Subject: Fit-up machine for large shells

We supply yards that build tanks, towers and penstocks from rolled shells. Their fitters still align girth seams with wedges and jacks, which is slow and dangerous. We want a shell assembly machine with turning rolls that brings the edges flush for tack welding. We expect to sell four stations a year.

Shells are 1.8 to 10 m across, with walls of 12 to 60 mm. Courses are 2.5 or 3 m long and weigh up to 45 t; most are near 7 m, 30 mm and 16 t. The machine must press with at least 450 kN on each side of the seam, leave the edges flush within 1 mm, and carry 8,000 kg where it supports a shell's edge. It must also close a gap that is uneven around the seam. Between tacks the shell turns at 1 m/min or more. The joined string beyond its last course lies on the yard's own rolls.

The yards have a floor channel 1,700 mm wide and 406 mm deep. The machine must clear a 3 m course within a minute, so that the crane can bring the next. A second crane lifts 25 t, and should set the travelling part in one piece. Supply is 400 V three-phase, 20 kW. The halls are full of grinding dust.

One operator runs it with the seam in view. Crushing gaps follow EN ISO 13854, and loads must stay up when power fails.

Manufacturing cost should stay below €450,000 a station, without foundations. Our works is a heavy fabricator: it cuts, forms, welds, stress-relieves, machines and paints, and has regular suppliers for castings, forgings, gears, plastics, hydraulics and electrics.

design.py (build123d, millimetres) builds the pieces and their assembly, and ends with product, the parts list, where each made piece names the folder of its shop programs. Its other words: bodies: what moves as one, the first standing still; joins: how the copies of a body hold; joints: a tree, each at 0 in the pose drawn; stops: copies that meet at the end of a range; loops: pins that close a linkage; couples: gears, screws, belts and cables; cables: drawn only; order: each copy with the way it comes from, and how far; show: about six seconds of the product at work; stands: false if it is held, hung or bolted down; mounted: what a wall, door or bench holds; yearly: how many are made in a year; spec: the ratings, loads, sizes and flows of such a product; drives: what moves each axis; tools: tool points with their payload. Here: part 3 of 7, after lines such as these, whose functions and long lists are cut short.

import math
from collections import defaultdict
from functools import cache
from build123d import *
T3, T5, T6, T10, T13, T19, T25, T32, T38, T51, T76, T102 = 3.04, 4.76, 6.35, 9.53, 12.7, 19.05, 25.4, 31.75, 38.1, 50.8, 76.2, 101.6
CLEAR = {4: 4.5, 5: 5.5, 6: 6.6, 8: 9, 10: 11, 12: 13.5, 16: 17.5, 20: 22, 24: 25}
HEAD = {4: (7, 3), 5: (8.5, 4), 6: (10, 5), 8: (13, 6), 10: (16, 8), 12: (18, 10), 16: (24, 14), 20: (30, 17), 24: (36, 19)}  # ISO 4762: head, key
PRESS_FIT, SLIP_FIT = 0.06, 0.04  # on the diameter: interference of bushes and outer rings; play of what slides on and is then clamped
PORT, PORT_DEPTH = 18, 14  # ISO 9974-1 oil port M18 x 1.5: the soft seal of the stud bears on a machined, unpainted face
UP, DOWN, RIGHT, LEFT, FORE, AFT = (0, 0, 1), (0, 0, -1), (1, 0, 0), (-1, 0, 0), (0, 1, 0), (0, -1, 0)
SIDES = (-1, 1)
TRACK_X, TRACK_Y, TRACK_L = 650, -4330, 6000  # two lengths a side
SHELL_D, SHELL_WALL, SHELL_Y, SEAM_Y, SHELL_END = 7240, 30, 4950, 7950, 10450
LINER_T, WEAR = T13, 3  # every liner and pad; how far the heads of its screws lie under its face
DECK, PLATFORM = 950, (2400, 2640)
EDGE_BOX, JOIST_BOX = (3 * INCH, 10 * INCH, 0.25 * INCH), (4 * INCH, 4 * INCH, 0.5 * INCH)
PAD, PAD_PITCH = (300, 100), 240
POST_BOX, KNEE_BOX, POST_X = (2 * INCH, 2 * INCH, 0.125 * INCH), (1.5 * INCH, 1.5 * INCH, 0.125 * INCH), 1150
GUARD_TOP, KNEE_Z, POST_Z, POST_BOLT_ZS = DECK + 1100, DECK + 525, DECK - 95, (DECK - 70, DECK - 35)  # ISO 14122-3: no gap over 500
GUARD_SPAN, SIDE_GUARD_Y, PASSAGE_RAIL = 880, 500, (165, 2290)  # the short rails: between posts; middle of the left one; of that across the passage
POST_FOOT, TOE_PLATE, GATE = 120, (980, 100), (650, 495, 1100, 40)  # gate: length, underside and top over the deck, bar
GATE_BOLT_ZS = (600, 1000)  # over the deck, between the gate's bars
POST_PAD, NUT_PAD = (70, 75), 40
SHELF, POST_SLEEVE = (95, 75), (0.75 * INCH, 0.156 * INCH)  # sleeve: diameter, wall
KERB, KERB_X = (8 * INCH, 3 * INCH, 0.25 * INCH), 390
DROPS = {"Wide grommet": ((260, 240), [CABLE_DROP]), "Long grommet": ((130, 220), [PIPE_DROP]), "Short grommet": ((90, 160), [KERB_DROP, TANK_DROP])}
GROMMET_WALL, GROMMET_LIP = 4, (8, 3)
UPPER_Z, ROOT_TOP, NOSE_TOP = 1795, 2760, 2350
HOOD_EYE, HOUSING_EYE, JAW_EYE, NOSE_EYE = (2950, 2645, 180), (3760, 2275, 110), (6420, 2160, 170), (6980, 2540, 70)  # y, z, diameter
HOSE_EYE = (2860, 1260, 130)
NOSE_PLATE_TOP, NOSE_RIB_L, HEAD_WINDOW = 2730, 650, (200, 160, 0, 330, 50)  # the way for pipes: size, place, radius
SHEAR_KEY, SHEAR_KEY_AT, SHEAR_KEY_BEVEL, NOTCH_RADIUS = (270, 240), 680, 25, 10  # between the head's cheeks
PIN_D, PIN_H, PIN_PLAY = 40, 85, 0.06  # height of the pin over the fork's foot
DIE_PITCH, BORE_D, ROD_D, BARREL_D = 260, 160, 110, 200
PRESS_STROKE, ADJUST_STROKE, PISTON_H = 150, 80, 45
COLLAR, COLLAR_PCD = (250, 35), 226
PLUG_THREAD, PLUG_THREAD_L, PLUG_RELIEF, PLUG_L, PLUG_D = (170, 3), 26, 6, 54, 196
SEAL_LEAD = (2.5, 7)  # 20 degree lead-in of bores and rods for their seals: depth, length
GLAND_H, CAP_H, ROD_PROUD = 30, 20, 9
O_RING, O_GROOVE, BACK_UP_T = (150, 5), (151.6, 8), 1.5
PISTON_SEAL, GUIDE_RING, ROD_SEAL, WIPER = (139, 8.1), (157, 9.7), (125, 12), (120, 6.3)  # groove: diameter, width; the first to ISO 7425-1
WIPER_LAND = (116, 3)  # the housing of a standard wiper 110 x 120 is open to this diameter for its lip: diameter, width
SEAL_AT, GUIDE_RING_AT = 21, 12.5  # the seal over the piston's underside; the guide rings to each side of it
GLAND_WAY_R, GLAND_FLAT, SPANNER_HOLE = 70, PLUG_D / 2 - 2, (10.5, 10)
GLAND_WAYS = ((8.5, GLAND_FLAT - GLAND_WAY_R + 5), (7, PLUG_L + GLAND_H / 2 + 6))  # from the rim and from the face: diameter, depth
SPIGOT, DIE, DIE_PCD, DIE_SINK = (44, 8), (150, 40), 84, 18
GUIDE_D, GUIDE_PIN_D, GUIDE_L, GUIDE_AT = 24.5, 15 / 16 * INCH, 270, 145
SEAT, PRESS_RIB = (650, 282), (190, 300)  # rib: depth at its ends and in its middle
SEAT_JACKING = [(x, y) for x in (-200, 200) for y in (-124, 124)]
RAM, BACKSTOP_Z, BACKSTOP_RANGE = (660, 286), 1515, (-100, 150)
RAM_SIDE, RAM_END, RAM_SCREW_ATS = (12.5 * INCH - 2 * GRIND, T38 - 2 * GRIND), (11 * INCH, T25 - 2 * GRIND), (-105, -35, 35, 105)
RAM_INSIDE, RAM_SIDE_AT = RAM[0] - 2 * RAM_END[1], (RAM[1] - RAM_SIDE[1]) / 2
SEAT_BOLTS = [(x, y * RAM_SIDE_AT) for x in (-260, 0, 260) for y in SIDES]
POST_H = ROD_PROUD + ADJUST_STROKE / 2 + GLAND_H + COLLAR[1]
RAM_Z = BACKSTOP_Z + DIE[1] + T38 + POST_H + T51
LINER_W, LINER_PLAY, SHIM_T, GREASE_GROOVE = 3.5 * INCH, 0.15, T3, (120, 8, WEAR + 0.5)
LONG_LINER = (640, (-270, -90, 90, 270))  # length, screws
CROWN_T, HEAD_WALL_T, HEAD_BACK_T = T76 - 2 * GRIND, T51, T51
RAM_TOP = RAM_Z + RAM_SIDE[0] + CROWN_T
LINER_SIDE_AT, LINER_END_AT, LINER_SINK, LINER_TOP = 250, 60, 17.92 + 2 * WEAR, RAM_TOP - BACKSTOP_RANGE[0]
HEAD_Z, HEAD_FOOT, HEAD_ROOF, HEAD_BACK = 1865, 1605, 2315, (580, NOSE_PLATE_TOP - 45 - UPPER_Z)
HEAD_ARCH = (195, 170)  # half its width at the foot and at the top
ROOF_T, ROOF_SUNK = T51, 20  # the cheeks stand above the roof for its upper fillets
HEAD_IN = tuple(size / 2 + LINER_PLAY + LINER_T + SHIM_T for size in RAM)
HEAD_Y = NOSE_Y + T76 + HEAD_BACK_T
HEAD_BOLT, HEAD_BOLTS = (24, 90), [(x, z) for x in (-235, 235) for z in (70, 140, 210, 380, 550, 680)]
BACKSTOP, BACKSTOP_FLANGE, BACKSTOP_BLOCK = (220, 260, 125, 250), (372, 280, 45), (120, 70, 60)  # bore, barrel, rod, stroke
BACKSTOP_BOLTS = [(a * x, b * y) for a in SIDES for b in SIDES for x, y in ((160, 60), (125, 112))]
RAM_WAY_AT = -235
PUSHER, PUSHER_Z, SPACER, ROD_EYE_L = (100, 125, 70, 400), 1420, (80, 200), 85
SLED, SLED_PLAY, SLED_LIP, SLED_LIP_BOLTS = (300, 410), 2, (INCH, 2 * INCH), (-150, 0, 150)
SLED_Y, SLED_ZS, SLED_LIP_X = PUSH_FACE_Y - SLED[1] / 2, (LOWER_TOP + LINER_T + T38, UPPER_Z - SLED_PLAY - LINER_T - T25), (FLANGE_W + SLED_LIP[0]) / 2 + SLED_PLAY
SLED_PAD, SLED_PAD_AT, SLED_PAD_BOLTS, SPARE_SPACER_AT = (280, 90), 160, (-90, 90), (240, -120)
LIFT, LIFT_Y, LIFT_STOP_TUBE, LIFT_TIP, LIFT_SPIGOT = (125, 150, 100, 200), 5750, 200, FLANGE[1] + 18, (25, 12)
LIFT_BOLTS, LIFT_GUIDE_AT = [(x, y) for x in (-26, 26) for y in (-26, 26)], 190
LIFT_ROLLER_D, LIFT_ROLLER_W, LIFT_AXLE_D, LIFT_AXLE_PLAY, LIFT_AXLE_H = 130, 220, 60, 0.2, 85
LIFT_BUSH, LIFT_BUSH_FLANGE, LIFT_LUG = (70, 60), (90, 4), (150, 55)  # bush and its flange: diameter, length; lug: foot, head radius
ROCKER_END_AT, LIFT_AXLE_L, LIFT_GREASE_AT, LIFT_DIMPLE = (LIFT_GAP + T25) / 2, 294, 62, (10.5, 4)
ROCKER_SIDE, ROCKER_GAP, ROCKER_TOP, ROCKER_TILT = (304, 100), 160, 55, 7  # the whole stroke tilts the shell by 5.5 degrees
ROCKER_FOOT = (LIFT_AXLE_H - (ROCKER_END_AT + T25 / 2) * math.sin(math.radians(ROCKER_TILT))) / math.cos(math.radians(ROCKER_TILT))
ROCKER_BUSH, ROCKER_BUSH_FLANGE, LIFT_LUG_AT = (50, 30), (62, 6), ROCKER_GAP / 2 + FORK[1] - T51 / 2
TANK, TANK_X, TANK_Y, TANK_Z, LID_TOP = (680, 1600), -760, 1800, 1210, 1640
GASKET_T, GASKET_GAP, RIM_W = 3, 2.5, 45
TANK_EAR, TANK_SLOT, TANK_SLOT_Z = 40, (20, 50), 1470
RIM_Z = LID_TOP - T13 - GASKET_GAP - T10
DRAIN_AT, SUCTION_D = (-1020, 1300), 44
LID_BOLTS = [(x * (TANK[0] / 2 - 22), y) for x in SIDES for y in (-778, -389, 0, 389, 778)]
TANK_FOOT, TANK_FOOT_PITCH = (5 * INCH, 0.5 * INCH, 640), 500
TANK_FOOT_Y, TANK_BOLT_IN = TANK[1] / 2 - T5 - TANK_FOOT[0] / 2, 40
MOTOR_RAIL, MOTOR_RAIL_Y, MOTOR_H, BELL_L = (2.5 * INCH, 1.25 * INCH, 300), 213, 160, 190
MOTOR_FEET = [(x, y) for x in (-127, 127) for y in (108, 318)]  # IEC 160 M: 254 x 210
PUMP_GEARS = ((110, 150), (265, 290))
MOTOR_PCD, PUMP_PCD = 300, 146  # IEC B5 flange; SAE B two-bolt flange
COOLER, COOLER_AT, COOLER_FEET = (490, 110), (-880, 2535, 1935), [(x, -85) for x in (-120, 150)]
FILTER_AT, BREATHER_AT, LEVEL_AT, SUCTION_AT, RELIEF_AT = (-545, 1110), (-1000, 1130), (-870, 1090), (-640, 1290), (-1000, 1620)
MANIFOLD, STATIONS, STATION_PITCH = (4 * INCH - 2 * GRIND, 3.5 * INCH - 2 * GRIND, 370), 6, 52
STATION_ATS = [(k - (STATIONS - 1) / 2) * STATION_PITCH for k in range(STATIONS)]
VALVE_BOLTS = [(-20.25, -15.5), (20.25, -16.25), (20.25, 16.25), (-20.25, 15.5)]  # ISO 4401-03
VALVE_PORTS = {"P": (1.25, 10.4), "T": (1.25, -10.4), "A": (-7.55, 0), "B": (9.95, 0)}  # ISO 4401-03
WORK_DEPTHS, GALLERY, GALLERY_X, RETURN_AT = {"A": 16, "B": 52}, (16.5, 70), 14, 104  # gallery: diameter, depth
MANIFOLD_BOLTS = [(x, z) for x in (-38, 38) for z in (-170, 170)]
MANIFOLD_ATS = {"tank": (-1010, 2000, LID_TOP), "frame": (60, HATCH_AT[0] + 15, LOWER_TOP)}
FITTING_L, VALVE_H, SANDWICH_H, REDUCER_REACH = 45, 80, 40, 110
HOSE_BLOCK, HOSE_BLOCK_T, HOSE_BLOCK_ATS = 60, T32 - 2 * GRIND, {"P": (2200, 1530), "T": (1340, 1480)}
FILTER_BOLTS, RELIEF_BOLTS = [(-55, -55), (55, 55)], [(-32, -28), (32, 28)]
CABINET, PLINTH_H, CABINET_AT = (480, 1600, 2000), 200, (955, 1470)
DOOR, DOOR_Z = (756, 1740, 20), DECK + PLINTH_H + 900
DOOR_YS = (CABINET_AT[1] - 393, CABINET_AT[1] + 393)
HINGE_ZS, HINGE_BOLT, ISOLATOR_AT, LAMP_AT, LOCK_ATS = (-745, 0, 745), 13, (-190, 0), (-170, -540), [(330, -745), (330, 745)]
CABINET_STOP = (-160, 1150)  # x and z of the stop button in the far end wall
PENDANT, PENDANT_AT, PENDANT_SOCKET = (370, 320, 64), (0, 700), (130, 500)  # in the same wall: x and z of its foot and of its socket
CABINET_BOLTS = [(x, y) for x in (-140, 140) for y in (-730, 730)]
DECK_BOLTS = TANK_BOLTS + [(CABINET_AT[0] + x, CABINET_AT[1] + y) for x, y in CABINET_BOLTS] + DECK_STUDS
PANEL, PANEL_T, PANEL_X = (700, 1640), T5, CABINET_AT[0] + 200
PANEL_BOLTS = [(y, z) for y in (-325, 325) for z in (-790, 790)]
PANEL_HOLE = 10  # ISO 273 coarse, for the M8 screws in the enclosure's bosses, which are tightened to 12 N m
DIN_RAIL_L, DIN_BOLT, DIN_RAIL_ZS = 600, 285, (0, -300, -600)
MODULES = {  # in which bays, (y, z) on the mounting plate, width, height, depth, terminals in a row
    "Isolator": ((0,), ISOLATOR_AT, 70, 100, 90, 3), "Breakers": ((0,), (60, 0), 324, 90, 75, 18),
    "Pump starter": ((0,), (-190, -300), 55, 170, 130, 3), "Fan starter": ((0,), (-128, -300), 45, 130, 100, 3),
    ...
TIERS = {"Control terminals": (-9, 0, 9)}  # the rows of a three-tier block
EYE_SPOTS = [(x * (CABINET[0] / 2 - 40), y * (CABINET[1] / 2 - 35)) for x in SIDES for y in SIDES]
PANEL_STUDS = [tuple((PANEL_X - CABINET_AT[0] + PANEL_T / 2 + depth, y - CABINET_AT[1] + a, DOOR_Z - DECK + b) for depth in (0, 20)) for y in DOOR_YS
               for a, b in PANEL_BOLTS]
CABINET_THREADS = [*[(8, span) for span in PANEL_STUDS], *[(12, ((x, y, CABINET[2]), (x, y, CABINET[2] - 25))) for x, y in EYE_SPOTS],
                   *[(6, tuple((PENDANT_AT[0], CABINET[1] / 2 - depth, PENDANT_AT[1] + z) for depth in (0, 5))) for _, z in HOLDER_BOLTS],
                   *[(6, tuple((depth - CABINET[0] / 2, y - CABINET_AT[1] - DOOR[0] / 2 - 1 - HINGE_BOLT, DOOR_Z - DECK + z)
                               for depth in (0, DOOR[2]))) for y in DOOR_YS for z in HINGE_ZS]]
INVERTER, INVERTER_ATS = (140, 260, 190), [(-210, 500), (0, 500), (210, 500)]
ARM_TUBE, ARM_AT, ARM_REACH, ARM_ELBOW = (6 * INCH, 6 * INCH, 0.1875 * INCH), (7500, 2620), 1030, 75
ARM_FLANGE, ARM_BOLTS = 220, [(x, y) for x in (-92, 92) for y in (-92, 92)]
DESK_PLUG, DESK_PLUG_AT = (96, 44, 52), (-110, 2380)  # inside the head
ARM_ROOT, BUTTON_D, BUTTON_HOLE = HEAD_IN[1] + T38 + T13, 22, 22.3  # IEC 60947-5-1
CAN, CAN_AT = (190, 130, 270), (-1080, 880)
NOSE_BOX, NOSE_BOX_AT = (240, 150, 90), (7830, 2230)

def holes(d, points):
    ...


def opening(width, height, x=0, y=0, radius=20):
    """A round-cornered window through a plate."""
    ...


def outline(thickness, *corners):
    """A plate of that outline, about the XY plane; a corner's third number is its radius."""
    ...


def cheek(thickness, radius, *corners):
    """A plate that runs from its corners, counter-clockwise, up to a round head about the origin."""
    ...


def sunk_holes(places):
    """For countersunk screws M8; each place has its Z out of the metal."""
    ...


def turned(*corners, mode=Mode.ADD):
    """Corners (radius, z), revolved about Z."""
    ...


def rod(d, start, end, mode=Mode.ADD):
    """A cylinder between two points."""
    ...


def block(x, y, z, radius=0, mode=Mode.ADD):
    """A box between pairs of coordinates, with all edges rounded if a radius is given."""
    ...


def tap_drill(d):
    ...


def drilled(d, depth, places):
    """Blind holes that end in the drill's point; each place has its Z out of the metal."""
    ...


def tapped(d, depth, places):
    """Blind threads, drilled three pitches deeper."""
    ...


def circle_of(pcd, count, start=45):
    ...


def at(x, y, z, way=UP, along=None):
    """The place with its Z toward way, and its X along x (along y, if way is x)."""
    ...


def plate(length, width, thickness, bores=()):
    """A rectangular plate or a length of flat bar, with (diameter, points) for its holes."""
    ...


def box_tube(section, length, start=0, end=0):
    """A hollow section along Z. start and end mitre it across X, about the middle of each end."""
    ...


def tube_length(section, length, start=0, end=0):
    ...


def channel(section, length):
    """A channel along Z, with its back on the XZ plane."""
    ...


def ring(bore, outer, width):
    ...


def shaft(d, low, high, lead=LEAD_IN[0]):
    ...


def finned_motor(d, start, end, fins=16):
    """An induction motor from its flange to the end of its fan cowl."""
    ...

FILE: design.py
def plug_outline(flange):
    """From the flange under z = 0, over thread and O-ring groove, to the end that faces the piston."""
    spigot, thread, groove = BORE_D / 2 - 0.04, PLUG_THREAD[0] / 2, PLUG_L - 4
    return [(PLUG_D / 2 - 1, -flange), (PLUG_D / 2, 1 - flange), (PLUG_D / 2, 0), (thread - 2.5, 0), (thread - 2.5, PLUG_RELIEF),
            (thread, PLUG_RELIEF), (thread, PLUG_THREAD_L - 2), (thread - 2, PLUG_THREAD_L),
            (spigot, PLUG_THREAD_L), (spigot, groove - O_GROOVE[1]), (O_GROOVE[0] / 2, groove - O_GROOVE[1]), (O_GROOVE[0] / 2, groove),
            (spigot, groove), (spigot, PLUG_L - 1), (spigot - 1, PLUG_L)]


def spanner_holes(flange):
    drilled(*SPANNER_HOLE, [at(x, y, -flange, DOWN) for x, y in circle_of(PLUG_THREAD[0], 2)])


def make_press_cap():
    with BuildPart() as part:
        turned((0, -CAP_H), *plug_outline(CAP_H), (0, PLUG_L))
        holes(tap_drill(PORT), [(0, 0), (0, 50)])
        for y in (0, 50):
            rod(PORT, (0, y, -CAP_H), (0, y, PORT_DEPTH - CAP_H), Mode.SUBTRACT)
        spanner_holes(CAP_H)
    return part.part

def make_press_gland():
    """Guides the rod, and feeds the rod's side of the piston from a port that seals on a flat of its rim."""
    bore, seal, wiper, land, groove = ROD_D / 2 + 0.08, ROD_SEAL[0] / 2, WIPER[0] / 2, WIPER_LAND[0] / 2, WIPER_LAND[1] - GLAND_H
    with BuildPart() as part:
        turned(*plug_outline(GLAND_H), (bore + 1, PLUG_L), (bore, PLUG_L - 1), (bore, ROD_SEAL[1]), (seal, ROD_SEAL[1]), (seal, 0), (bore, 0),
               (bore, groove + WIPER[1]), (wiper, groove + WIPER[1]), (wiper, groove), (land, groove), (land, -GLAND_H))
        block((-30, 30), (GLAND_FLAT, PLUG_D), (-GLAND_H, 0), mode=Mode.SUBTRACT)
        tapped(PORT, PORT_DEPTH, [at(0, GLAND_FLAT, -GLAND_H / 2, FORE)])
        drilled(*GLAND_WAYS[0], [at(0, GLAND_FLAT, -GLAND_H / 2, FORE)])
        drilled(*GLAND_WAYS[1], [at(0, GLAND_WAY_R, PLUG_L)])
        spanner_holes(GLAND_H)
    return part.part


def die_seat(top):
    """The four threads that hold bolster and die."""
    tapped(16, 26, [at(x, y, top) for x, y in circle_of(DIE_PCD, 4)])


def press_piston(stroke):
    """Piston and rod in one; the bolster stands on z = 0. The seal lies between two guide rings, which keep the steel off the bore."""
    neck = -(stroke + PLUG_L + GLAND_H + ROD_PROUD)
    low, rim, shank, spigot = neck - PISTON_H, BORE_D / 2 - 0.25, ROD_D / 2, SPIGOT[0] / 2 - 0.03
    grooves = []
    for (d, width), offset in ((GUIDE_RING, -GUIDE_RING_AT), (PISTON_SEAL, 0), (GUIDE_RING, GUIDE_RING_AT)):
        z = low + SEAL_AT + offset
        grooves += [(rim, z - width / 2), (d / 2, z - width / 2), (d / 2, z + width / 2), (rim, z + width / 2)]
    with BuildPart() as part:
        turned((0, low), (rim - 1, low), (rim, low + 1), *grooves, (rim, neck - 3), (rim - 12, neck - 3), (rim - 15, neck), (shank - 0.5, neck),
               (shank - 0.5, neck + 4), (shank, neck + 4), (shank, -SEAL_LEAD[1]), (shank - SEAL_LEAD[0], 0), (spigot, 0), (spigot, SPIGOT[1] - 1),
               (spigot - 1, SPIGOT[1]), (0, SPIGOT[1]))
        die_seat(0)
    return part.part


def make_press_piston():
    return press_piston(PRESS_STROKE)


def make_adjuster_piston():
    return press_piston(ADJUST_STROKE)


def make_backstop_post():
    """The fixed backstop; it sits in the seat plate as a barrel does."""
    seat, spigot = BARREL_D / 2 - 0.03, SPIGOT[0] / 2 - 0.03
    with BuildPart() as part:
        turned((0, -20), (seat - 1, -20), (seat, -19), (seat, 0), (COLLAR[0] / 2, 0), (COLLAR[0] / 2, COLLAR[1] - 1), (COLLAR[0] / 2 - 1, COLLAR[1]),
               (DIE[0] / 2 + 10, COLLAR[1]), (DIE[0] / 2, COLLAR[1] + 10),
               (DIE[0] / 2, POST_H - 1), (DIE[0] / 2 - 1, POST_H), (spigot, POST_H), (spigot, POST_H + SPIGOT[1] - 1),
               (spigot - 1, POST_H + SPIGOT[1]), (0, POST_H + SPIGOT[1]))
        holes(CLEAR[10], circle_of(COLLAR_PCD, 4))
        die_seat(POST_H)
    return part.part


def make_o_ring():
    with BuildPart() as part:
        Torus((O_RING[0] + O_RING[1]) / 2 + 0.4, O_RING[1] / 2)
    return part.part


def make_back_up_ring():
    """Shuts the gap on the side of the O-ring that is away from the oil."""
    return slit_ring(O_GROOVE[0], BORE_D, BACK_UP_T, 0.3)


def make_piston_seal():
    """In its free size: it is stretched into its groove, and squeezed by the barrel."""
    return ring(PISTON_SEAL[0] - 1.5, BORE_D + 2, PISTON_SEAL[1] - 1.6)


def slit_ring(inner, outer, width, slit):
    """It springs into its groove."""
    with BuildPart() as part:
        Cylinder(outer / 2, width)
        Hole(inner / 2)
        block((0, outer), (-slit / 2, slit / 2), (-width, width), mode=Mode.SUBTRACT)
    return part.part


def make_guide_ring():
    return slit_ring(GUIDE_RING[0], BORE_D - 0.08, GUIDE_RING[1] - 0.2, 4)


def make_rod_seal():
    """A U-cup, open toward the oil at +Z."""
    lip, back, half = ROD_D / 2 - 1.2, ROD_SEAL[0] / 2, ROD_SEAL[1] / 2 - 0.4
    with BuildPart() as part:
        turned((lip, -half), (back, -half), (back, half), (back - 2, half), ((lip + back) / 2, 0), (lip + 2, half), (lip, half))
    return part.part


def make_wiper():
    """Its body lies in the groove above z = 0; its lip reaches out through the land, and meets the dirt first."""
    back, heel, root, lip = WIPER[0] / 2, ROD_D / 2 + 0.6, WIPER_LAND[0] / 2 - 0.3, ROD_D / 2 - 0.4
    top, tip = WIPER[1] - 0.2, -WIPER_LAND[1] - 0.5
    with BuildPart() as part:
        turned((lip, tip), (lip + 1.2, tip), (root, 0), (back, 0), (back, top), (heel, top), (heel, 0))
    return part.part


def make_bolster():
    with BuildPart() as part:
        outline(T38, (-75, -75, 20), (75, -75), (GUIDE_AT + 30, -35, 15), (GUIDE_AT + 30, 35, 15), (75, 75), (-75, 75, 20))
        Hole(SPIGOT[0] / 2)
        holes(CLEAR[16], circle_of(DIE_PCD, 4))
        holes(16, [(GUIDE_AT, 0)])
    return part.part


def make_die():
    """Its rim is eased, so that it does not mark the shell."""
    radius, height, spigot = DIE[0] / 2, DIE[1], SPIGOT[0] / 2 - 0.15
    with BuildPart() as part:
        turned((0, -SPIGOT[1]), (spigot - 1, -SPIGOT[1]), (spigot, 1 - SPIGOT[1]), (spigot, 0), (radius, 0), (radius, height - 6),
               (radius - 3, height - 3), (radius - 17, height), (0, height))
        with Locations(*[(x, y, height) for x, y in circle_of(DIE_PCD, 4)]):
            CounterBoreHole(CLEAR[16] / 2, 13, DIE_SINK, height + SPIGOT[1])
    return part.part


def make_guide_pin():
    """Keeps a bolster or the lift's fork from turning; its thread points up from z = 0."""
    radius = GUIDE_PIN_D / 2
    with BuildPart() as part:
        turned((0, -GUIDE_L), (radius - 2, -GUIDE_L), (radius, 2 - GUIDE_L), (radius, 0), (6.4, 0), (6.4, 4), (8, 4), (8, 22.5), (6.5, 24), (0, 24))
        holes(6.6, [at(0, 0, -8, FORE)])
    return part.part


def make_seat_plate():
    """Two cylinders sit in it; screws in the four free threads jack it off."""
    with BuildPart() as part:
        with BuildSketch():
            RectangleRounded(*SEAT, 15)
        extrude(amount=T51 / 2, both=True)
        holes(BARREL_D, [(side * DIE_PITCH / 2, 0) for side in SIDES])
        holes(10, [(side * DIE_PITCH / 2 + x, y) for side in SIDES for x, y in circle_of(COLLAR_PCD, 4)])
        holes(GUIDE_D, [(side * (DIE_PITCH / 2 + GUIDE_AT), 0) for side in SIDES])
        holes(CLEAR[12], SEAT_BOLTS)
        holes(8, SEAT_JACKING)
    return part.part


# ================================================================ head and backstop slide
# A welded ram would not stand on the mill to have its ways cut, so it is screwed together from ground bars
def ram_side_threads():
    return [(12, 28, [at(side * RAM_SIDE[0] / 2, 0, z, (side, 0, 0)) for side in SIDES for z, y in SEAT_BOLTS if y > 0]),
            (8, 23, [at(x, 0, side * RAM_INSIDE / 2, (0, 0, side)) for side in SIDES for x in RAM_SCREW_ATS])]


def make_ram_side():
    """It lies in the side liners over the whole stroke. Crown, seat plate and both ends bear on its ground edges."""
    with BuildPart() as part:
        Box(*RAM_SIDE, RAM_INSIDE)
        for row in ram_side_threads():
            tapped(*row)
    return part.part


def ram_end_screws():
    return [at(side * RAM_SIDE_AT, RAM_END[1] / 2, z - CROWN_T / 2, FORE) for side in SIDES for z in RAM_SCREW_ATS]


def make_ram_end():
    """Its face toward +Y lies in the end liners over the whole stroke."""
    with BuildPart() as part:
        Box(*RAM_END, RAM_TOP - RAM_Z)
        sunk_holes(ram_end_screws())
    return part.part


def make_ram_crown():
    """The adjuster's hose and cable pass through its notch."""
    with BuildPart() as part:
        Box(RAM_INSIDE - 4, RAM[1] - 4, CROWN_T)
        holes(CLEAR[16], circle_of(DIE_PCD, 4))
        holes(CLEAR[12], SEAT_BOLTS)
        opening(200, 80, RAM_WAY_AT - 60, radius=35)
    return part.part


def make_head_back():
    """The ground floor of its notch lies under the shear key, so that the bolts take no shear."""
    with BuildPart() as part:
        Box(*HEAD_BACK, HEAD_BACK_T, align=(Align.CENTER, Align.MIN, Align.CENTER))
        opening(*HEAD_WINDOW)
        opening(SHEAR_KEY[0] + 2 * NOTCH_RADIUS, SHEAR_KEY[1], 0, SHEAR_KEY_AT + SHEAR_KEY[1] / 2, NOTCH_RADIUS)
        holes(CLEAR[HEAD_BOLT[0]], HEAD_BOLTS)
        tapped(6, 15, [at(DESK_PLUG_AT[0], DESK_PLUG_AT[1] + z - UPPER_Z, -HEAD_BACK_T / 2, DOWN) for z, _ in box_bolts(DESK_PLUG)])
    return part.part


def liner_threads(x, foot):
    """For the screws and the grease nipples of two liners, x to each side, in a plate whose own zero lies at z = foot."""
    length, screws = LONG_LINER
    holes(8, [(side * x, LINER_TOP - length / 2 + z - foot) for side in SIDES for z in (0, *screws)])


def make_head_cheek():
    """X is measured from the seam. The raised rear part carries the desk's arm; two legs back the ram's guides."""
    back, front = HEAD_Y - SEAM_Y, HEAD_IN[0] + HEAD_WALL_T + 12
    roof, top = HEAD_ROOF + ROOF_T + ROOF_SUNK - HEAD_Z, ARM_AT[1] + ARM_FLANGE / 2 - HEAD_Z
    step, arm = ARM_AT[0] + ARM_FLANGE / 2 + 10 - SEAM_Y, (ARM_AT[0] - SEAM_Y, ARM_AT[1] - HEAD_Z)
    heel, foot, (wide, narrow) = UPPER_Z + 20 - HEAD_Z, HEAD_FOOT - HEAD_Z, HEAD_ARCH
    with BuildPart() as part:
        outline(T38, (back, heel), (-front, heel, 40), (-front, foot), (-wide, foot), (-narrow, 0, 60), (narrow, 0, 60), (wide, foot), (front, foot),
                (front, roof), (step + 110, roof, 60), (step, roof + 160), (step, top, 20), (back + 10, top), (back, top - 45))
        liner_threads(LINER_SIDE_AT, HEAD_Z)
        holes(12, [(arm[0] + x, arm[1] + z) for x, z in ARM_BOLTS])
        holes(80, [arm])
        holes(6, [(NOSE_BOX_AT[0] - SEAM_Y + x, NOSE_BOX_AT[1] - HEAD_Z) for x, _ in box_bolts(NOSE_BOX)])
    return part.part


def make_head_wall():
    with BuildPart() as part:
        Box(2 * HEAD_IN[1], HEAD_ROOF - HEAD_FOOT, HEAD_WALL_T, align=(Align.CENTER, Align.MIN, Align.CENTER))
        liner_threads(LINER_END_AT, HEAD_FOOT)
    return part.part


def make_head_roof():
    """The backstop's barrel stands up through it. Fillets of 16 above and below take the thrust into the cheeks, at 28 MPa."""
    return plate(2 * (HEAD_IN[0] + HEAD_WALL_T), 2 * HEAD_IN[1], ROOF_T,
                 [(BACKSTOP[1] + 4, [(0, 0)]), (95, [(RAM_WAY_AT, 0)]), (CLEAR[20], BACKSTOP_BOLTS)])


def make_long_liner():
    """Grease comes through its middle into a groove."""
    length, screws = LONG_LINER
    with BuildPart() as part:
        Box(LINER_W, length, LINER_T)
        sunk_holes([(0, y, LINER_T / 2) for y in screws])
        Hole(CLEAR[5] / 2)
        with BuildSketch(Plane.XY.offset(LINER_T / 2)):
            SlotOverall(*GREASE_GROOVE[:2], rotation=90)
        extrude(amount=-GREASE_GROOVE[2], mode=Mode.SUBTRACT)
    return part.part


def make_long_shim():
    """Picked in thickness when the ram is fitted, to take up what the welded head is out, and later the liner's wear."""
    length, screws = LONG_LINER
    return plate(LINER_W, length, SHIM_T, [(CLEAR[8], [(0, y) for y in (0, *screws)])])


# ================================================================ pusher and tilt lift
def make_spacer_rod():
    """One suits shells of 2.8 to 3.15 m; all three, screwed into each other, 2.4 to 2.75 m. A bar through its cross hole turns it."""
    radius, half = SPACER[0] / 2, SPACER[1] / 2
    with BuildPart() as part:
        turned((0, -half), (radius - 2, -half), (radius, 2 - half), (radius, half - 2), (radius - 2, half), (9.7, half), (9.7, half + 6),
               (12, half + 6), (12, half + 33), (10, half + 35), (0, half + 35))
        tapped(24, 42, [at(0, 0, -half, DOWN)])
        holes(13.5, [at(0, 0, 0, FORE)])
    return part.part


def make_push_plate():
    """The face of a sled that runs between the jaws: they take the moment of an edge off the rod's axis."""
    return plate(SLED[0], SLED_ZS[1] - SLED_ZS[0], T51)


def make_sled_cheek():
    """About the pin of the rod's eye, which is drawn through its hand hole."""
    with BuildPart() as part:
        block((PIN_H + T51 - SLED[1], PIN_H), [z - PUSHER_Z for z in SLED_ZS], (-T19 / 2, T19 / 2))
        Hole(55)
    return part.part


def sled_pad_bolts():
    return [(x, side * SLED_PAD_AT) for x in SLED_PAD_BOLTS for side in SIDES]


def make_sled_sole():
    """The spare spacer rods stand in its wings."""
    return plate(2 * SLED_LIP_X + 2 * SLED_LIP[0], SLED[1], T38,
                 [(8, sled_pad_bolts()), (CLEAR[12], [(side * SLED_LIP_X, y) for side in SIDES for y in SLED_LIP_BOLTS]),
                  (24, [(side * SPARE_SPACER_AT[0], SPARE_SPACER_AT[1]) for side in SIDES])])


def make_sled_roof():
    return plate(*SLED, T25, [(8, sled_pad_bolts())])


def make_sled_lip():
    """Runs beside the table's edge."""
    with BuildPart() as part:
        Box(*SLED_LIP, SLED[1])
        tapped(12, 26, [at(0, SLED_LIP[1] / 2, z, FORE) for z in SLED_LIP_BOLTS])
    return part.part


def make_sled_pad():
    """Slides dry on the jaw's plate, like the pad of a telescopic boom."""
    with BuildPart() as part:
        Box(*SLED_PAD, LINER_T)
        sunk_holes([(x, 0, LINER_T / 2) for x in SLED_PAD_BOLTS])
    return part.part


def make_lift_base():
    x, y, tail, nose = LIFT_LUG[0] / 2 + 15, LIFT_LUG_AT + T51 / 2 + 15, ROCKER_SIDE[0] / 2, LIFT_GUIDE_AT + 30
    half = [(-tail, ROCKER_GAP / 2, 15), (-x, y, 15), (x, y, 15), (nose, 30, 15)]
    with BuildPart() as part:
        outline(T38, *[(a, -b, r) for a, b, r in half], *half[::-1])
        Hole(LIFT_SPIGOT[0] / 2)
        holes(CLEAR[16], LIFT_BOLTS)
        holes(16, [(LIFT_GUIDE_AT, 0)])
    return part.part


def make_lift_lug():
    """A set screw in its head holds one pin of the rocker, which so turns in the bush only."""
    with BuildPart() as part:
        cheek(T51, LIFT_LUG[1], (-LIFT_LUG[0] / 2, -LIFT_AXLE_H), (LIFT_LUG[0] / 2, -LIFT_AXLE_H))
        Hole(PIN_D / 2)
        rod(10, (0, 0, 0), (0, LIFT_LUG[1], 0), Mode.SUBTRACT)
    return part.part


def make_rocker_side():
    """The rocker swings about the middle of the roller, which so lies on the tilted shell with its whole length."""
    with BuildPart() as part:
        with BuildSketch():
            RectangleRounded(*ROCKER_SIDE, 10)
        extrude(amount=T32 / 2, both=True)
        Hole(ROCKER_BUSH[0] / 2)
    return part.part


def make_rocker_end():
    """A set screw in its top keeps the axle from turning; its foot meets the base at the end of the swing."""
    with BuildPart() as part:
        block((-ROCKER_GAP / 2, ROCKER_GAP / 2), (-ROCKER_FOOT, ROCKER_TOP), (-T25 / 2, T25 / 2))
        Hole(LIFT_AXLE_D / 2)
        rod(10, (0, 0, 0), (0, ROCKER_TOP, 0), Mode.SUBTRACT)
    return part.part


def make_lift_axle():
    """A nipple in each end greases the bush beside it; one of the set screws sits in the dimple."""
    half, d = LIFT_AXLE_L / 2, LIFT_AXLE_D - LIFT_AXLE_PLAY
    with BuildPart() as part:
        shaft(d, -half, half, LIFT_AXLE_PLAY)
        for way in SIDES:
            drilled(tap_drill(8), LIFT_GREASE_AT + 4, [at(0, 0, way * half, (0, 0, way))])
            tapped(8, 10, [at(0, 0, way * half, (0, 0, way))])
            holes(CLEAR[5], [at(0, 0, way * (half - LIFT_GREASE_AT), FORE)])
        drilled(*LIFT_DIMPLE, [at(d / 2, 0, ROCKER_END_AT, RIGHT)])
    return part.part


def make_lift_roller():
    """Wide enough not to dent the shell: 520 MPa under its 102 kN."""
    bore, radius, half = LIFT_BUSH[0] / 2, LIFT_ROLLER_D / 2, LIFT_ROLLER_W / 2
    with BuildPart() as part:
        turned((bore + 1, -half), (radius - 1, -half), (radius, 2 - half), (radius, half - 2), (radius - 1, half), (bore + 1, half), (bore, half - 1),
               (bore, 1 - half))
    return part.part


def flanged_bush(journal, size, collar):
    """Its flange stands on z = 0, and takes the thrust."""
    bore, radius, low, flange, top = journal / 2 + 0.08, (size[0] + PRESS_FIT) / 2, -size[1], collar[0] / 2, collar[1]
    with BuildPart() as part:
        turned((bore + 0.5, low), (radius - 1, low), (radius, low + 1), (radius, 0), (flange, 0), (flange, top), (bore + 0.5, top), (bore, top - 0.5),
               (bore, low + 0.5))
    return part.part


def make_lift_bush():
    return flanged_bush(LIFT_AXLE_D - LIFT_AXLE_PLAY, LIFT_BUSH, LIFT_BUSH_FLANGE)


def make_rocker_bush():
    return flanged_bush(PIN_D - PIN_PLAY, ROCKER_BUSH, ROCKER_BUSH_FLANGE)


# ================================================================ platform and guard rail
def make_rear_edge():
    return tube_length(EDGE_BOX, PLATFORM[0] - EDGE_BOX[0], 45, -45)


def make_side_edge():
    return tube_length(EDGE_BOX, PLATFORM[1] - T6 - EDGE_BOX[0] / 2, 45)


def make_edge_cap():
    with BuildPart() as part:
        with BuildSketch():
            RectangleRounded(EDGE_BOX[0] - 3, EDGE_BOX[1] - 3, 11)
        extrude(amount=T6 / 2, both=True)
    return part.part


def make_joist():
    with BuildPart() as part:
        box_tube(JOIST_BOX, PLATFORM[0] - 2 * EDGE_BOX[0])
        for x in [side * TRACK_X + step * PAD_PITCH / 2 for side in SIDES for step in SIDES]:
            rod(12, (0, -JOIST_BOX[1] / 2, x), (0, JOIST_BOX[2] - JOIST_BOX[1] / 2, x), Mode.SUBTRACT)
    return part.part


def deck_plate(start):
    """One half of the deck, from y = start."""
    here = lambda points: [(x, y - start) for x, y in points if 0 < y - start < PLATFORM[1] / 2]
    with BuildPart() as part:
        Box(PLATFORM[0], PLATFORM[1] / 2, T6, align=(Align.CENTER, Align.MIN, Align.CENTER))
        holes(CLEAR[10], here(DECK_BOLTS))
        for size, spots in DROPS.values():
            for spot in here(spots):
                opening(*size, *spot)
    return part.part


def make_rear_deck():
    return deck_plate(0)


def make_front_deck():
    return deck_plate(PLATFORM[1] / 2)


def make_nut_pad():
    """Gives a screw in the deck its length of thread."""
    return plate(NUT_PAD, NUT_PAD, T13, [(10, [(0, 0)])])


def deck_grommet(name):
    """A rubber edging for an opening in the deck, with its lip on z = 0."""
    width, height = DROPS[name][0]
    with BuildPart() as part:
        for margin, amount, mode in ((GROMMET_LIP[0], GROMMET_LIP[1], Mode.ADD), (-0.2, -T6, Mode.ADD), (-GROMMET_WALL, T6, Mode.SUBTRACT)):
            with BuildSketch():
                RectangleRounded(width + 2 * margin, height + 2 * margin, 20 + margin)
            extrude(amount=amount, both=mode == Mode.SUBTRACT, mode=mode)
    return part.part


def round_grommet(d, depth):
    bore, sleeve, lip = d / 2 - GROMMET_WALL, d / 2 - 0.2, d / 2 + GROMMET_LIP[0]
    with BuildPart() as part:
        turned((bore, -depth), (sleeve, -depth), (sleeve, 0), (lip, 0), (lip, GROMMET_LIP[1]), (bore, GROMMET_LIP[1]))
    return part.part


def make_hose_grommet():
    return round_grommet(HOSE_EYE[2], T25)


def make_hood_grommet():
    return round_grommet(HOOD_EYE[2], T38)


def make_suction_grommet():
    return round_grommet(SUCTION_D + 2 * GROMMET_WALL, T13)


def make_kerb():
    with BuildPart() as part:
        channel(KERB, PLATFORM[0] / 2 - KERB_X)
    return part.part


def make_post_shelf():
    with BuildPart() as part:
        outline(T10, (-SHELF[0] / 2, 0), (SHELF[0] / 2, 0), (SHELF[0] / 2, SHELF[1], 8), (-SHELF[0] / 2, SHELF[1], 8))
    return part.part


def make_post_pad():
    """Welded on the platform's edge; a post is screwed to it."""
    return plate(*POST_PAD, T19, [(10, [(0, z - POST_Z - POST_PAD[1] / 2) for z in POST_BOLT_ZS])])


def guard_post(length, mitre):
    with BuildPart() as part:
        box_tube(POST_BOX, length, 0, mitre)
        holes(POST_SLEEVE[0], [at(0, 0, z - POST_Z - length / 2, FORE) for z in POST_BOLT_ZS])
    return part.part


def make_corner_post():
    return guard_post(GUARD_TOP - POST_BOX[0] / 2 - POST_Z, -45)


def make_middle_post():
    return guard_post(GUARD_TOP - POST_BOX[0] - POST_Z, 0)


def make_post_sleeve():
    """Keeps a screw from crushing the post."""
    return ring(POST_SLEEVE[0] - 2 * POST_SLEEVE[1], POST_SLEEVE[0], POST_BOX[1])


def make_hand_rail():
    return tube_length(POST_BOX, 2 * POST_X, 45, -45)


def make_knee_rail():
    return tube_length(POST_BOX, POST_X - POST_BOX[0])


def make_short_hand_rail():
    return tube_length(POST_BOX, GUARD_SPAN, 45, -45)


def make_short_knee_rail():
    return tube_length(POST_BOX, GUARD_SPAN - POST_BOX[0])


def make_deck_post():
    """Stands on the deck, at the front end of the passage between tank and cabinet."""
    return tube_length(POST_BOX, GUARD_TOP - POST_BOX[0] / 2 - DECK - T10, 0, -45)


def make_post_foot():
    """Spreads the load of a post over the deck."""
    return plate(POST_FOOT, POST_FOOT, T10)


def make_rear_toe_plate():
    return plate(PLATFORM[0], TOE_PLATE[1], T6)


def make_side_toe_plate():
    return plate(*TOE_PLATE, T6)


def make_gate():
    """It stands out along X from its hinge stile, which is screwed to a post; its springs close it against the stop in its hinges."""
    length, low, high, bar = GATE
    middle = (low + high) / 2
    with BuildPart() as part:
        block((0, length), (low, high), (-bar / 2, bar / 2))
        for span in ((low + bar, middle - bar / 2), (middle + bar / 2, high - bar)):
            block((bar, length - bar), span, (-bar / 2, bar / 2), mode=Mode.SUBTRACT)
        for z in GATE_BOLT_ZS:
            rod(CLEAR[10], (0, z, 0), (bar, z, 0), Mode.SUBTRACT)
            rod(HEAD[10][0] + 2, (T6, z, 0), (bar, z, 0), Mode.SUBTRACT)
    return part.part


def make_oil_can():
    width, depth, height = CAN
    with BuildPart() as part:
        block((-width / 2, width / 2), (-depth / 2, depth / 2), (0, height - 35), 25)
        block((-width / 2 + 20, 25), (-14, 14), (height - 60, height), 10)
        rod(45, (58, 0, height - 50), (58, 0, height - 5))
        block((-55, 5), (-20, 20), (height - 35, height - 15), mode=Mode.SUBTRACT)
    return part.part


# ================================================================ power unit
def make_tank_end():
    """It runs down to the deck as a leg, and has an ear with a lifting slot at each side."""
    half, top = TANK[0] / 2 + TANK_EAR, (RIM_Z - DECK) / 2
    with BuildPart() as part:
        outline(T5, (-half, -top), (half, -top), (half, top, TANK_EAR - 5), (-half, top, TANK_EAR - 5))
        for side in SIDES:
            opening(*TANK_SLOT, side * (half - TANK_EAR / 2 - 2), TANK_SLOT_Z - RIM_Z + top, radius=9)
    return part.part


def make_tank_side():
    return plate(TANK[1] - 2 * T5, RIM_Z - TANK_Z, T5)


def make_tank_bottom():
    return plate(TANK[0] - 2 * T5, TANK[1] - 2 * T5, T5, [(22, [(DRAIN_AT[0] - TANK_X, DRAIN_AT[1] - TANK_Y)])])


def make_tank_baffle():
    """Keeps the returning oil from the suction pipe."""
    return plate(TANK[1] - 400, 300, T5)


def make_tank_foot():
    with BuildPart() as part:
        Box(*TANK_FOOT)
        holes(CLEAR[10], [at(TANK_BOLT_IN, 0, side * TANK_FOOT_PITCH / 2, FORE) for side in SIDES])
    return part.part


def make_hose_block():
    """Where a pipe on the tank goes over into a hose; under the tank it takes the drain plug."""
    return plate(HOSE_BLOCK, HOSE_BLOCK, HOSE_BLOCK_T, [(PORT, [(0, 0)])])


def tank_frame(thickness, bolt_hole):
    with BuildPart() as part:
        Box(*TANK, thickness)
        opening(TANK[0] - 2 * RIM_W, TANK[1] - 2 * RIM_W)
        holes(bolt_hole, LID_BOLTS)
    return part.part


def make_tank_rim():
    return tank_frame(T10, 8)


def make_lid_gasket():
    return tank_frame(GASKET_T, CLEAR[8])


def make_tank_lid():
    on_lid = lambda origin, points=((0, 0),): [(origin[0] + x - TANK_X, origin[1] + y - TANK_Y) for x, y in points]
    with BuildPart() as part:
        Box(*TANK, T13)
        holes(CLEAR[8], LID_BOLTS)
        holes(8, on_lid(MANIFOLD_ATS["tank"], MANIFOLD_BOLTS) + on_lid(COOLER_AT, COOLER_FEET) + on_lid(FILTER_AT, FILTER_BOLTS) + on_lid(RELIEF_AT,
            RELIEF_BOLTS))
        holes(92, on_lid(FILTER_AT))
        holes(SUCTION_D + 2 * GROMMET_WALL, on_lid(SUCTION_AT))
        holes(26, on_lid(RELIEF_AT))
        holes(24, on_lid(BREATHER_AT))
        holes(PORT, on_lid(LEVEL_AT))
    return part.part


def make_motor_rail():
    with BuildPart() as part:
        Box(*MOTOR_RAIL)
        holes(12, [at(0, 0, y - MOTOR_RAIL_Y, FORE) for x, y in MOTOR_FEET if x > 0])
    return part.part


def make_pump_motor():
    """IEC 160 M, B35: housing and stator, with the flange on the XZ plane."""
    with BuildPart() as part:
        finned_motor(270, (0, 15, 0), (0, 500, 0), 24)
        rod(350, (0, 0, 0), (0, 18, 0))
        rod(250, (0, -5, 0), (0, 0, 0))
        block((-150, 150), (80, 345), (-MOTOR_H, 20 - MOTOR_H))
        block((-70, 70), (80, 345), (-MOTOR_H, -90))
        block((-70, 70), (70, 220), (100, 165), 8)
        rod(45.05, (0, -5, 0), (0, 380, 0), Mode.SUBTRACT)
        rod(151, (0, 89.9, 0), (0, 290.1, 0), Mode.SUBTRACT)
        for x, y in MOTOR_FEET:
            rod(14.5, (x, y, -MOTOR_H), (x, y, 20 - MOTOR_H), Mode.SUBTRACT)
        for x, z in circle_of(MOTOR_PCD, 4):
            rod(18.5, (x, 0, z), (x, 18, z), Mode.SUBTRACT)
    return part.part


def make_pump_rotor():
    """Its shaft end, 42 x 110, points toward +Z."""
    with BuildPart() as part:
        turned((0, -378), (22.5, -378), (22.5, -290), (75, -290), (75, -90), (22.5, -90), (22.5, 0), (21, 0), (21, 109), (20, 110), (0, 110))
    return part.part


def make_bell_housing():
    with BuildPart() as part:
        turned((105, 5.5), (125.03, 5.5), (125.03, 0), (175, 0), (175, 25), (122, 25), (95, BELL_L - 25), (95, BELL_L), (50.8, BELL_L),
               (50.8, BELL_L - 25), (82, BELL_L - 25))
        holes(16, circle_of(MOTOR_PCD, 4))
        for x, y in circle_of(PUMP_PCD, 2, 0):
            rod(12, (x, y, BELL_L - 25), (x, y, BELL_L), Mode.SUBTRACT)
    return part.part


def make_pump_coupling():
    with BuildPart() as part:
        turned((20.98, 50), (40, 50), (40, 95), (47, 95), (47, 130), (36, 130), (36, 160), (10.98, 160), (10.98, 120), (20.98, 120))
    return part.part


def make_pump():
    """Two sections, along +Z from the SAE B flange."""
    with BuildPart() as part:
        with BuildSketch():
            SlotOverall(176, 122)
        extrude(amount=16)
        rod(101.5, (0, 0, -9), (0, 0, 0))
        rod(115, (0, 0, 0), (0, 0, 70))
        block((-55, 55), (-85, 95), (60, 200), 20)
        rod(100, (0, 0, 190), (0, 0, 230))
        block((-52, 52), (-75, 80), (220, 340), 20)
        rod(70, (0, 0, 330), (0, 0, 365))
        rod(22.05, (0, 0, -9), (0, 0, 322), Mode.SUBTRACT)
        for low, high in PUMP_GEARS:
            rod(56.1, (0, 0, low - 0.05), (0, 0, high + 0.05), Mode.SUBTRACT)
        holes(CLEAR[12], circle_of(PUMP_PCD, 2, 0))
    return part.part


def make_pump_shaft():
    """With the driving gear of each section."""
    with BuildPart() as part:
        rod(22, (0, 0, -62), (0, 0, 320))
        for low, high in PUMP_GEARS:
            rod(56, (0, 0, low), (0, 0, high))
    return part.part


def make_return_filter():
    with BuildPart() as part:
        turned((0, -260), (45, -260), (45, 0), (85, 0), (85, 12), (55, 12), (55, 130), (68, 140), (68, 260), (55, 280), (18, 280), (18, 295),
               (0, 295))
        rod(45, (0, 0, 190), (0, 85, 190))
        for x, y in FILTER_BOLTS:
            rod(CLEAR[8], (x, y, 0), (x, y, 12), Mode.SUBTRACT)
    return part.part


def make_breather():
    with BuildPart() as part:
        turned((6, -12), (12, -12), (12, 0), (20, 0), (20, 18), (38, 18), (38, 52), (30, 60), (0, 60), (0, 50), (6, 50))
    return part.part


def make_level_sensor():
    with BuildPart() as part:
        turned((0, -250), (6, -250), (6, -12), (PORT / 2, -12), (PORT / 2, 0), (16, 0), (16, 55), (7, 55), (7, 70), (0, 70))
    return part.part


def make_relief_valve():
    """Both pump sections meet in its block, and the pressure line leaves from it. With its gauge; it spills through its foot into the tank."""
    with BuildPart() as part:
        block((-45, 45), (-100, 40), (0, 60), 2)
        rod(28, (0, -70, 60), (0, -70, 110))
        rod(63, (-15, -70, 135), (15, -70, 135))
        rod(20, (0, 0, 0), (0, 0, 30), Mode.SUBTRACT)
        holes(CLEAR[8], RELIEF_BOLTS)
    return part.part

def make_oil_cooler():
    """Its fan draws air toward -Y."""
    half, depth, foot = COOLER[0] / 2, COOLER[1] / 2, LID_TOP - COOLER_AT[2]
    with BuildPart() as part:
        block((-half, half), (-depth, depth), (-half, half), 4)
        rod(440, (0, -depth, 0), (0, 0, 0), Mode.SUBTRACT)
        for z in range(-200, 201, 25):
            block((15 - half, half - 15), (depth - 12, depth), (z - 6, z + 6), mode=Mode.SUBTRACT)
        for x, y in COOLER_FEET:
            block((x - 20, x + 20), (y - 15, 0), (foot, foot + 6))
            block((x - 20, x + 20), (-30, 0), (foot, 2 - half))
            rod(CLEAR[8], (x, y, foot), (x, y, foot + 6), Mode.SUBTRACT)
    return part.part


def make_fan_guard():
    """A basket of wire rings on eight spokes."""
    rise = lambda r: min((232 - r) * 1.6, 40 + (232 - r) * 0.12)
    with BuildPart() as part:
        with BuildSketch(Plane.XZ):
            with BuildLine():
                Polyline((50, rise(50)), (205, rise(205)), (232, 0), (226, 0), (202, rise(205) - 5), (50, rise(50) - 5), close=True)
            make_face()
        spoke = extrude(amount=3, both=True, mode=Mode.PRIVATE)
        with PolarLocations(0, 8, 22.5):
            add(spoke)
        for r in (54, *range(66, 211, 12), 220, 229):
            turned((r - 4, max(rise(r) - 6.5, 0)), (r + 4, max(rise(r) - 6.5, 0)), (r + 4, rise(r) + 1.5), (r - 4, rise(r) + 1.5))
    return part.part


def make_fan_motor():
    """It sits in the middle of the guard."""
    with BuildPart() as part:
        turned((7.5, 8), (50, 8), (50, 125), (42, 135), (0, 135), (0, 110), (7.5, 110), (7.5, 95), (30, 95), (30, 35), (7.5, 35))
    return part.part


def make_cooler_fan():
    """Five blades on the motor's rotor."""
    with BuildPart() as part:
        turned((0, -40), (50, -40), (50, 6), (7.47, 6), (7.47, 35.1), (29.5, 35.1), (29.5, 94.9), (7.47, 94.9), (7.47, 108), (0, 108))
        with Locations((0, 0, -18)), PolarLocations(122, 5):
            Box(165, 80, 3, rotation=(25, 0, 0))
    return part.part


def manifold_drillings():
    """Each as (mouth, way in, diameter, depth, thread, its depth). The valves stand on +Y; P opens at the ends, T on +X, the work ports on -X."""
    width, height, length = MANIFOLD
    rows = [((x, height / 2 - GALLERY[1], end * length / 2), (0, 0, -end), GALLERY[0], length / 2 + 1, PORT, PORT_DEPTH)
            for x in (GALLERY_X, -GALLERY_X) for end in SIDES]
    rows += [((width / 2, height / 2 - GALLERY[1], end * RETURN_AT), LEFT, GALLERY[0], width / 2 - GALLERY_X - 2, PORT, PORT_DEPTH) for end in SIDES]
    for station in STATION_ATS:
        for port, (x, z) in VALVE_PORTS.items():
            mouth = (x, height / 2, station + z)
            if port in WORK_DEPTHS:
                side = (-width / 2, height / 2 - WORK_DEPTHS[port], station)
                rows += [(side, RIGHT, tap_drill(PORT), PORT_DEPTH + 5, PORT, PORT_DEPTH), (side, RIGHT, 7, width / 2 + x + 2, 0, 0),
                         (mouth, AFT, 7, WORK_DEPTHS[port] + 2, 0, 0)]
            else:
                slant = Vector(math.copysign(GALLERY_X, -z) - x, -GALLERY[1], 0)
                rows.append((mouth, tuple(slant.normalized()), 7, slant.length, 0, 0))
        rows += [((x, height / 2, station + z), AFT, tap_drill(5), 15, 5, 12) for x, z in VALVE_BOLTS]
    return rows + [((x, height / 2, z), AFT, CLEAR[8], height + 1, 0, 0) for x, z in MANIFOLD_BOLTS]


def make_manifold():
    with BuildPart() as part:
        Box(*MANIFOLD)
        patterns = defaultdict(list)
        for mouth, way, *size in manifold_drillings():
            patterns[tuple(size)].append(Plane(mouth, z_dir=-Vector(way)).location)
        for (d, depth, thread, thread_depth), places in patterns.items():
            drilled(d, depth, places)
            if thread:
                with Locations(*places):
                    Hole(thread / 2, thread_depth)
    return part.part


def make_valve():
    """A proportional valve on its load-holding check plate; it stands on the XZ plane."""
    with BuildPart() as part:
        block((-38, 38), (0, VALVE_H), (-23, 23))
        rod(42, (-98, 57, 0), (98, 57, 0))
        for x in (-68, 68):
            block((x - 14, x + 14), (70, 100), (-14, 14), 3)
        for x, z in VALVE_BOLTS:
            rod(CLEAR[5], (x, 0, z), (x, VALVE_H, z), Mode.SUBTRACT)
        for x, z in VALVE_PORTS.values():
            rod(7, (x, 0, z), (x, 50, z), Mode.SUBTRACT)
    return part.part


def sandwich_plate(*cartridges):
    """An ISO 4401-03 plate on the XZ plane; each cartridge is (diameter, x of its outer end)."""
    with BuildPart() as part:
        block((-38, 38), (0, SANDWICH_H), (-23, 23))
        for d, x in cartridges:
            rod(d, (math.copysign(38, x), SANDWICH_H / 2, 0), (x, SANDWICH_H / 2, 0))
        for d, points in ((CLEAR[5], VALVE_BOLTS), (7, VALVE_PORTS.values())):
            holes(d, [at(x, 0, z, FORE) for x, z in points])
    return part.part


def make_relief_plate():
    """Between the check plate and the cylinder, it lets A and B off to T."""
    return sandwich_plate((24, -85), (24, 85))


def make_reducing_plate():
    return sandwich_plate((36, REDUCER_REACH))


def make_float_plate():
    """A relief plate whose A side the controller can set lower."""
    return sandwich_plate((24, -85), (36, REDUCER_REACH))


def hexagon(across_flats, low, high, mode=Mode.ADD):
    with BuildSketch(Plane.XY.offset(low)) as sketch:
        RegularPolygon(across_flats / 2, 6, major_radius=False)
    extrude(sketch.sketch, amount=high - low, mode=mode)


def port_stud(length, d):
    """ISO 9974-2: thread, collar with the soft seal, and a body of that diameter."""
    turned((0, -12), (PORT / 2, -12), (PORT / 2, 0), (11.95, 0), (11.95, 3), (d / 2, 3), (d / 2, length), (0, length))


def fitting(nut, bore):
    """With its union nut."""
    with BuildPart() as part:
        port_stud(FITTING_L, 18)
        hexagon(24, 3, 12)
        hexagon(nut, 18, 35)
        Hole(bore / 2)
    return part.part


def make_fitting():
    return fitting(22, 10)


def make_line_fitting():
    return fitting(27, 11)


def make_port_plug():
    """Low enough for a spanner to pass over it."""
    with BuildPart() as part:
        port_stud(4, 22)
        hexagon(8, -3, 4, Mode.SUBTRACT)
    return part.part


def make_pressure_sensor():
    with BuildPart() as part:
        port_stud(FITTING_L, 21)
        hexagon(24, 3, 12)
    return part.part


# ================================================================ cabinet
def make_cabinet():
    """Two bayed enclosures on their plinth; the doors are toward -X."""
    depth, width, height = (v / 2 for v in CABINET)
    doors, middle = [y - CABINET_AT[1] for y in DOOR_YS], DOOR_Z - DECK
    with BuildPart() as part:
        block((-depth, depth), (-width, width), (PLINTH_H + 3, 2 * height), 4)
        block((2 - depth, depth - 2), (2 - width, width - 2), (0, PLINTH_H + 8))
        block((DOOR[2] - depth, depth - 5), (5 - width, width - 5), (3, 2 * height - 3), mode=Mode.SUBTRACT)
        block((-140, 140), (-650, 650), (0, 3), mode=Mode.SUBTRACT)
        for y in doors:
            block((-depth, DOOR[2] - depth), (y - DOOR[0] / 2 - 2, y + DOOR[0] / 2 + 2), (middle - DOOR[1] / 2 - 2, middle + DOOR[1] / 2 + 2),
                  mode=Mode.SUBTRACT)
        for start, end in PANEL_STUDS:
            rod(24, start, (depth - 4, *start[1:]))
        for x, y in EYE_SPOTS:
            rod(30, (x, y, 2 * height - 25), (x, y, 2 * height))
        for d, (start, end) in CABINET_THREADS:
            rod(d, start, end, Mode.SUBTRACT)
        for x, y in CABINET_BOLTS:
            rod(CLEAR[10], (x, y, 0), (x, y, 3), Mode.SUBTRACT)
        for x, z in (CABINET_STOP, PENDANT_SOCKET):
            rod(BUTTON_HOLE, (x, width - 5, z), (x, width, z), Mode.SUBTRACT)
    return part.part


def cabinet_door():
    """A pan on the XY plane, hinged at -X."""
    width, height, depth = DOOR
    block((-width / 2, width / 2), (-height / 2, height / 2), (-depth, 0), 2)
    block((24 - width / 2, width / 2 - 24), (24 - height / 2, height / 2 - 24), (-depth, -2), mode=Mode.SUBTRACT)
    holes(6, [(HINGE_BOLT - 1 - width / 2, z) for z in HINGE_ZS])
    holes(BUTTON_HOLE, LOCK_ATS)


def make_plain_door():
    with BuildPart() as part:
        cabinet_door()
    return part.part


def make_switch_door():
    with BuildPart() as part:
        cabinet_door()
        holes(BUTTON_HOLE, [ISOLATOR_AT, LAMP_AT])
    return part.part


def make_door_hinge():
    with BuildPart() as part:
        block((-19, 19), (-45, 45), (0, 6))
        rod(12, (0, -45, 10), (0, 45, 10))
        holes(CLEAR[6], [(side * HINGE_BOLT, 0) for side in SIDES])
    return part.part


def make_lifting_eye():
    """DIN 580 M12."""
    with BuildPart() as part:
        turned((0, -20), (6, -20), (6, 0), (15, 0), (15, 6), (8, 14), (0, 14))
        with Locations((0, 0, 31)):
            Torus(21, 6, rotation=(90, 0, 0))
    return part.part


def make_mounting_plate():
    threads = [(side * DIN_BOLT, z) for z in DIN_RAIL_ZS for side in SIDES] + [(x, z + side * (INVERTER[1] / 2 + 12)) for x, z in INVERTER_ATS
        for side in SIDES]
    return plate(*PANEL, PANEL_T, [(PANEL_HOLE, PANEL_BOLTS), (5, threads)])


def make_din_rail():
    """EN 60715, 35 x 7.5."""
    with BuildPart() as part:
        with BuildSketch(Plane.YZ):
            Polygon((-13.5, 0), (13.5, 0), (13.5, 6.5), (17.5, 6.5), (17.5, 7.5), (12.5, 7.5), (12.5, 1), (-12.5, 1), (-12.5, 7.5), (-17.5, 7.5),
                    (-17.5, 6.5), (-13.5, 6.5), align=None)
        extrude(amount=DIN_RAIL_L / 2, both=True)
        holes(CLEAR[5], [(side * DIN_BOLT, 0) for side in SIDES])
    return part.part


def rail_module(name):
    """A device that clips on the rail, with a row of terminals above and below its face."""
    width, height, depth, poles = MODULES[name][2:]
    with BuildPart() as part:
        block((-width / 2, width / 2), (-height / 2, height / 2), (3, depth - 20))
        block((-width / 2, width / 2), (-height / 4, height / 4), (depth - 20, depth))
        block((-width / 2, width / 2), (-17.5, 17.5), (6.5, 7.5), mode=Mode.SUBTRACT)
        block((-width / 2, width / 2), (-16, 16), (3, 6.5), mode=Mode.SUBTRACT)
        with Locations(*[(0, tier, depth - 20) for tier in TIERS.get(name, (0,))]), GridLocations(width / poles, 0.75 * height, poles, 2):
            Box(min(0.65 * width / poles, 8), 6, 12, mode=Mode.SUBTRACT)
    return part.part


def make_inverter():
    width, height, depth = INVERTER
    with BuildPart() as part:
        block((-width / 2, width / 2), (-height / 2 - 22, height / 2 + 22), (0, 3))
        block((-width / 2, width / 2), (-height / 2, height / 2), (1, depth), 4)
        block((-35, 35), (10, 100), (depth, depth + 10))
        for x in range(-55, 56, 10):
            block((x - 3.5, x + 3.5), (-height / 2, height / 2), (8, 75), mode=Mode.SUBTRACT)
        holes(CLEAR[5], [(0, side * (height / 2 + 12)) for side in SIDES])
    return part.part


def make_isolator_handle():
    """Its shaft reaches the isolator on the mounting plate."""
    reach = PANEL_X - PANEL_T / 2 - MODULES["Isolator"][4] - CABINET_AT[0] + CABINET[0] / 2
    with BuildPart() as part:
        turned((0, -reach), (4, -reach), (4, -20), (BUTTON_D / 2, -20), (BUTTON_D / 2, 0), (36, 0), (36, 6), (28, 10), (28, 28), (0, 28))
        block((-7, 7), (-36, 36), (20, 48), 3)
    return part.part


def cable_glands(size, places):
    across_flats, length = size
    with BuildPart() as gland:
        hexagon(across_flats, -1, length / 2)
        turned((0, 0), (0.45 * across_flats, 0), (0.45 * across_flats, length - 5), (0.3 * across_flats, length), (0, length))
    with Locations(*places):
        add(gland.part)
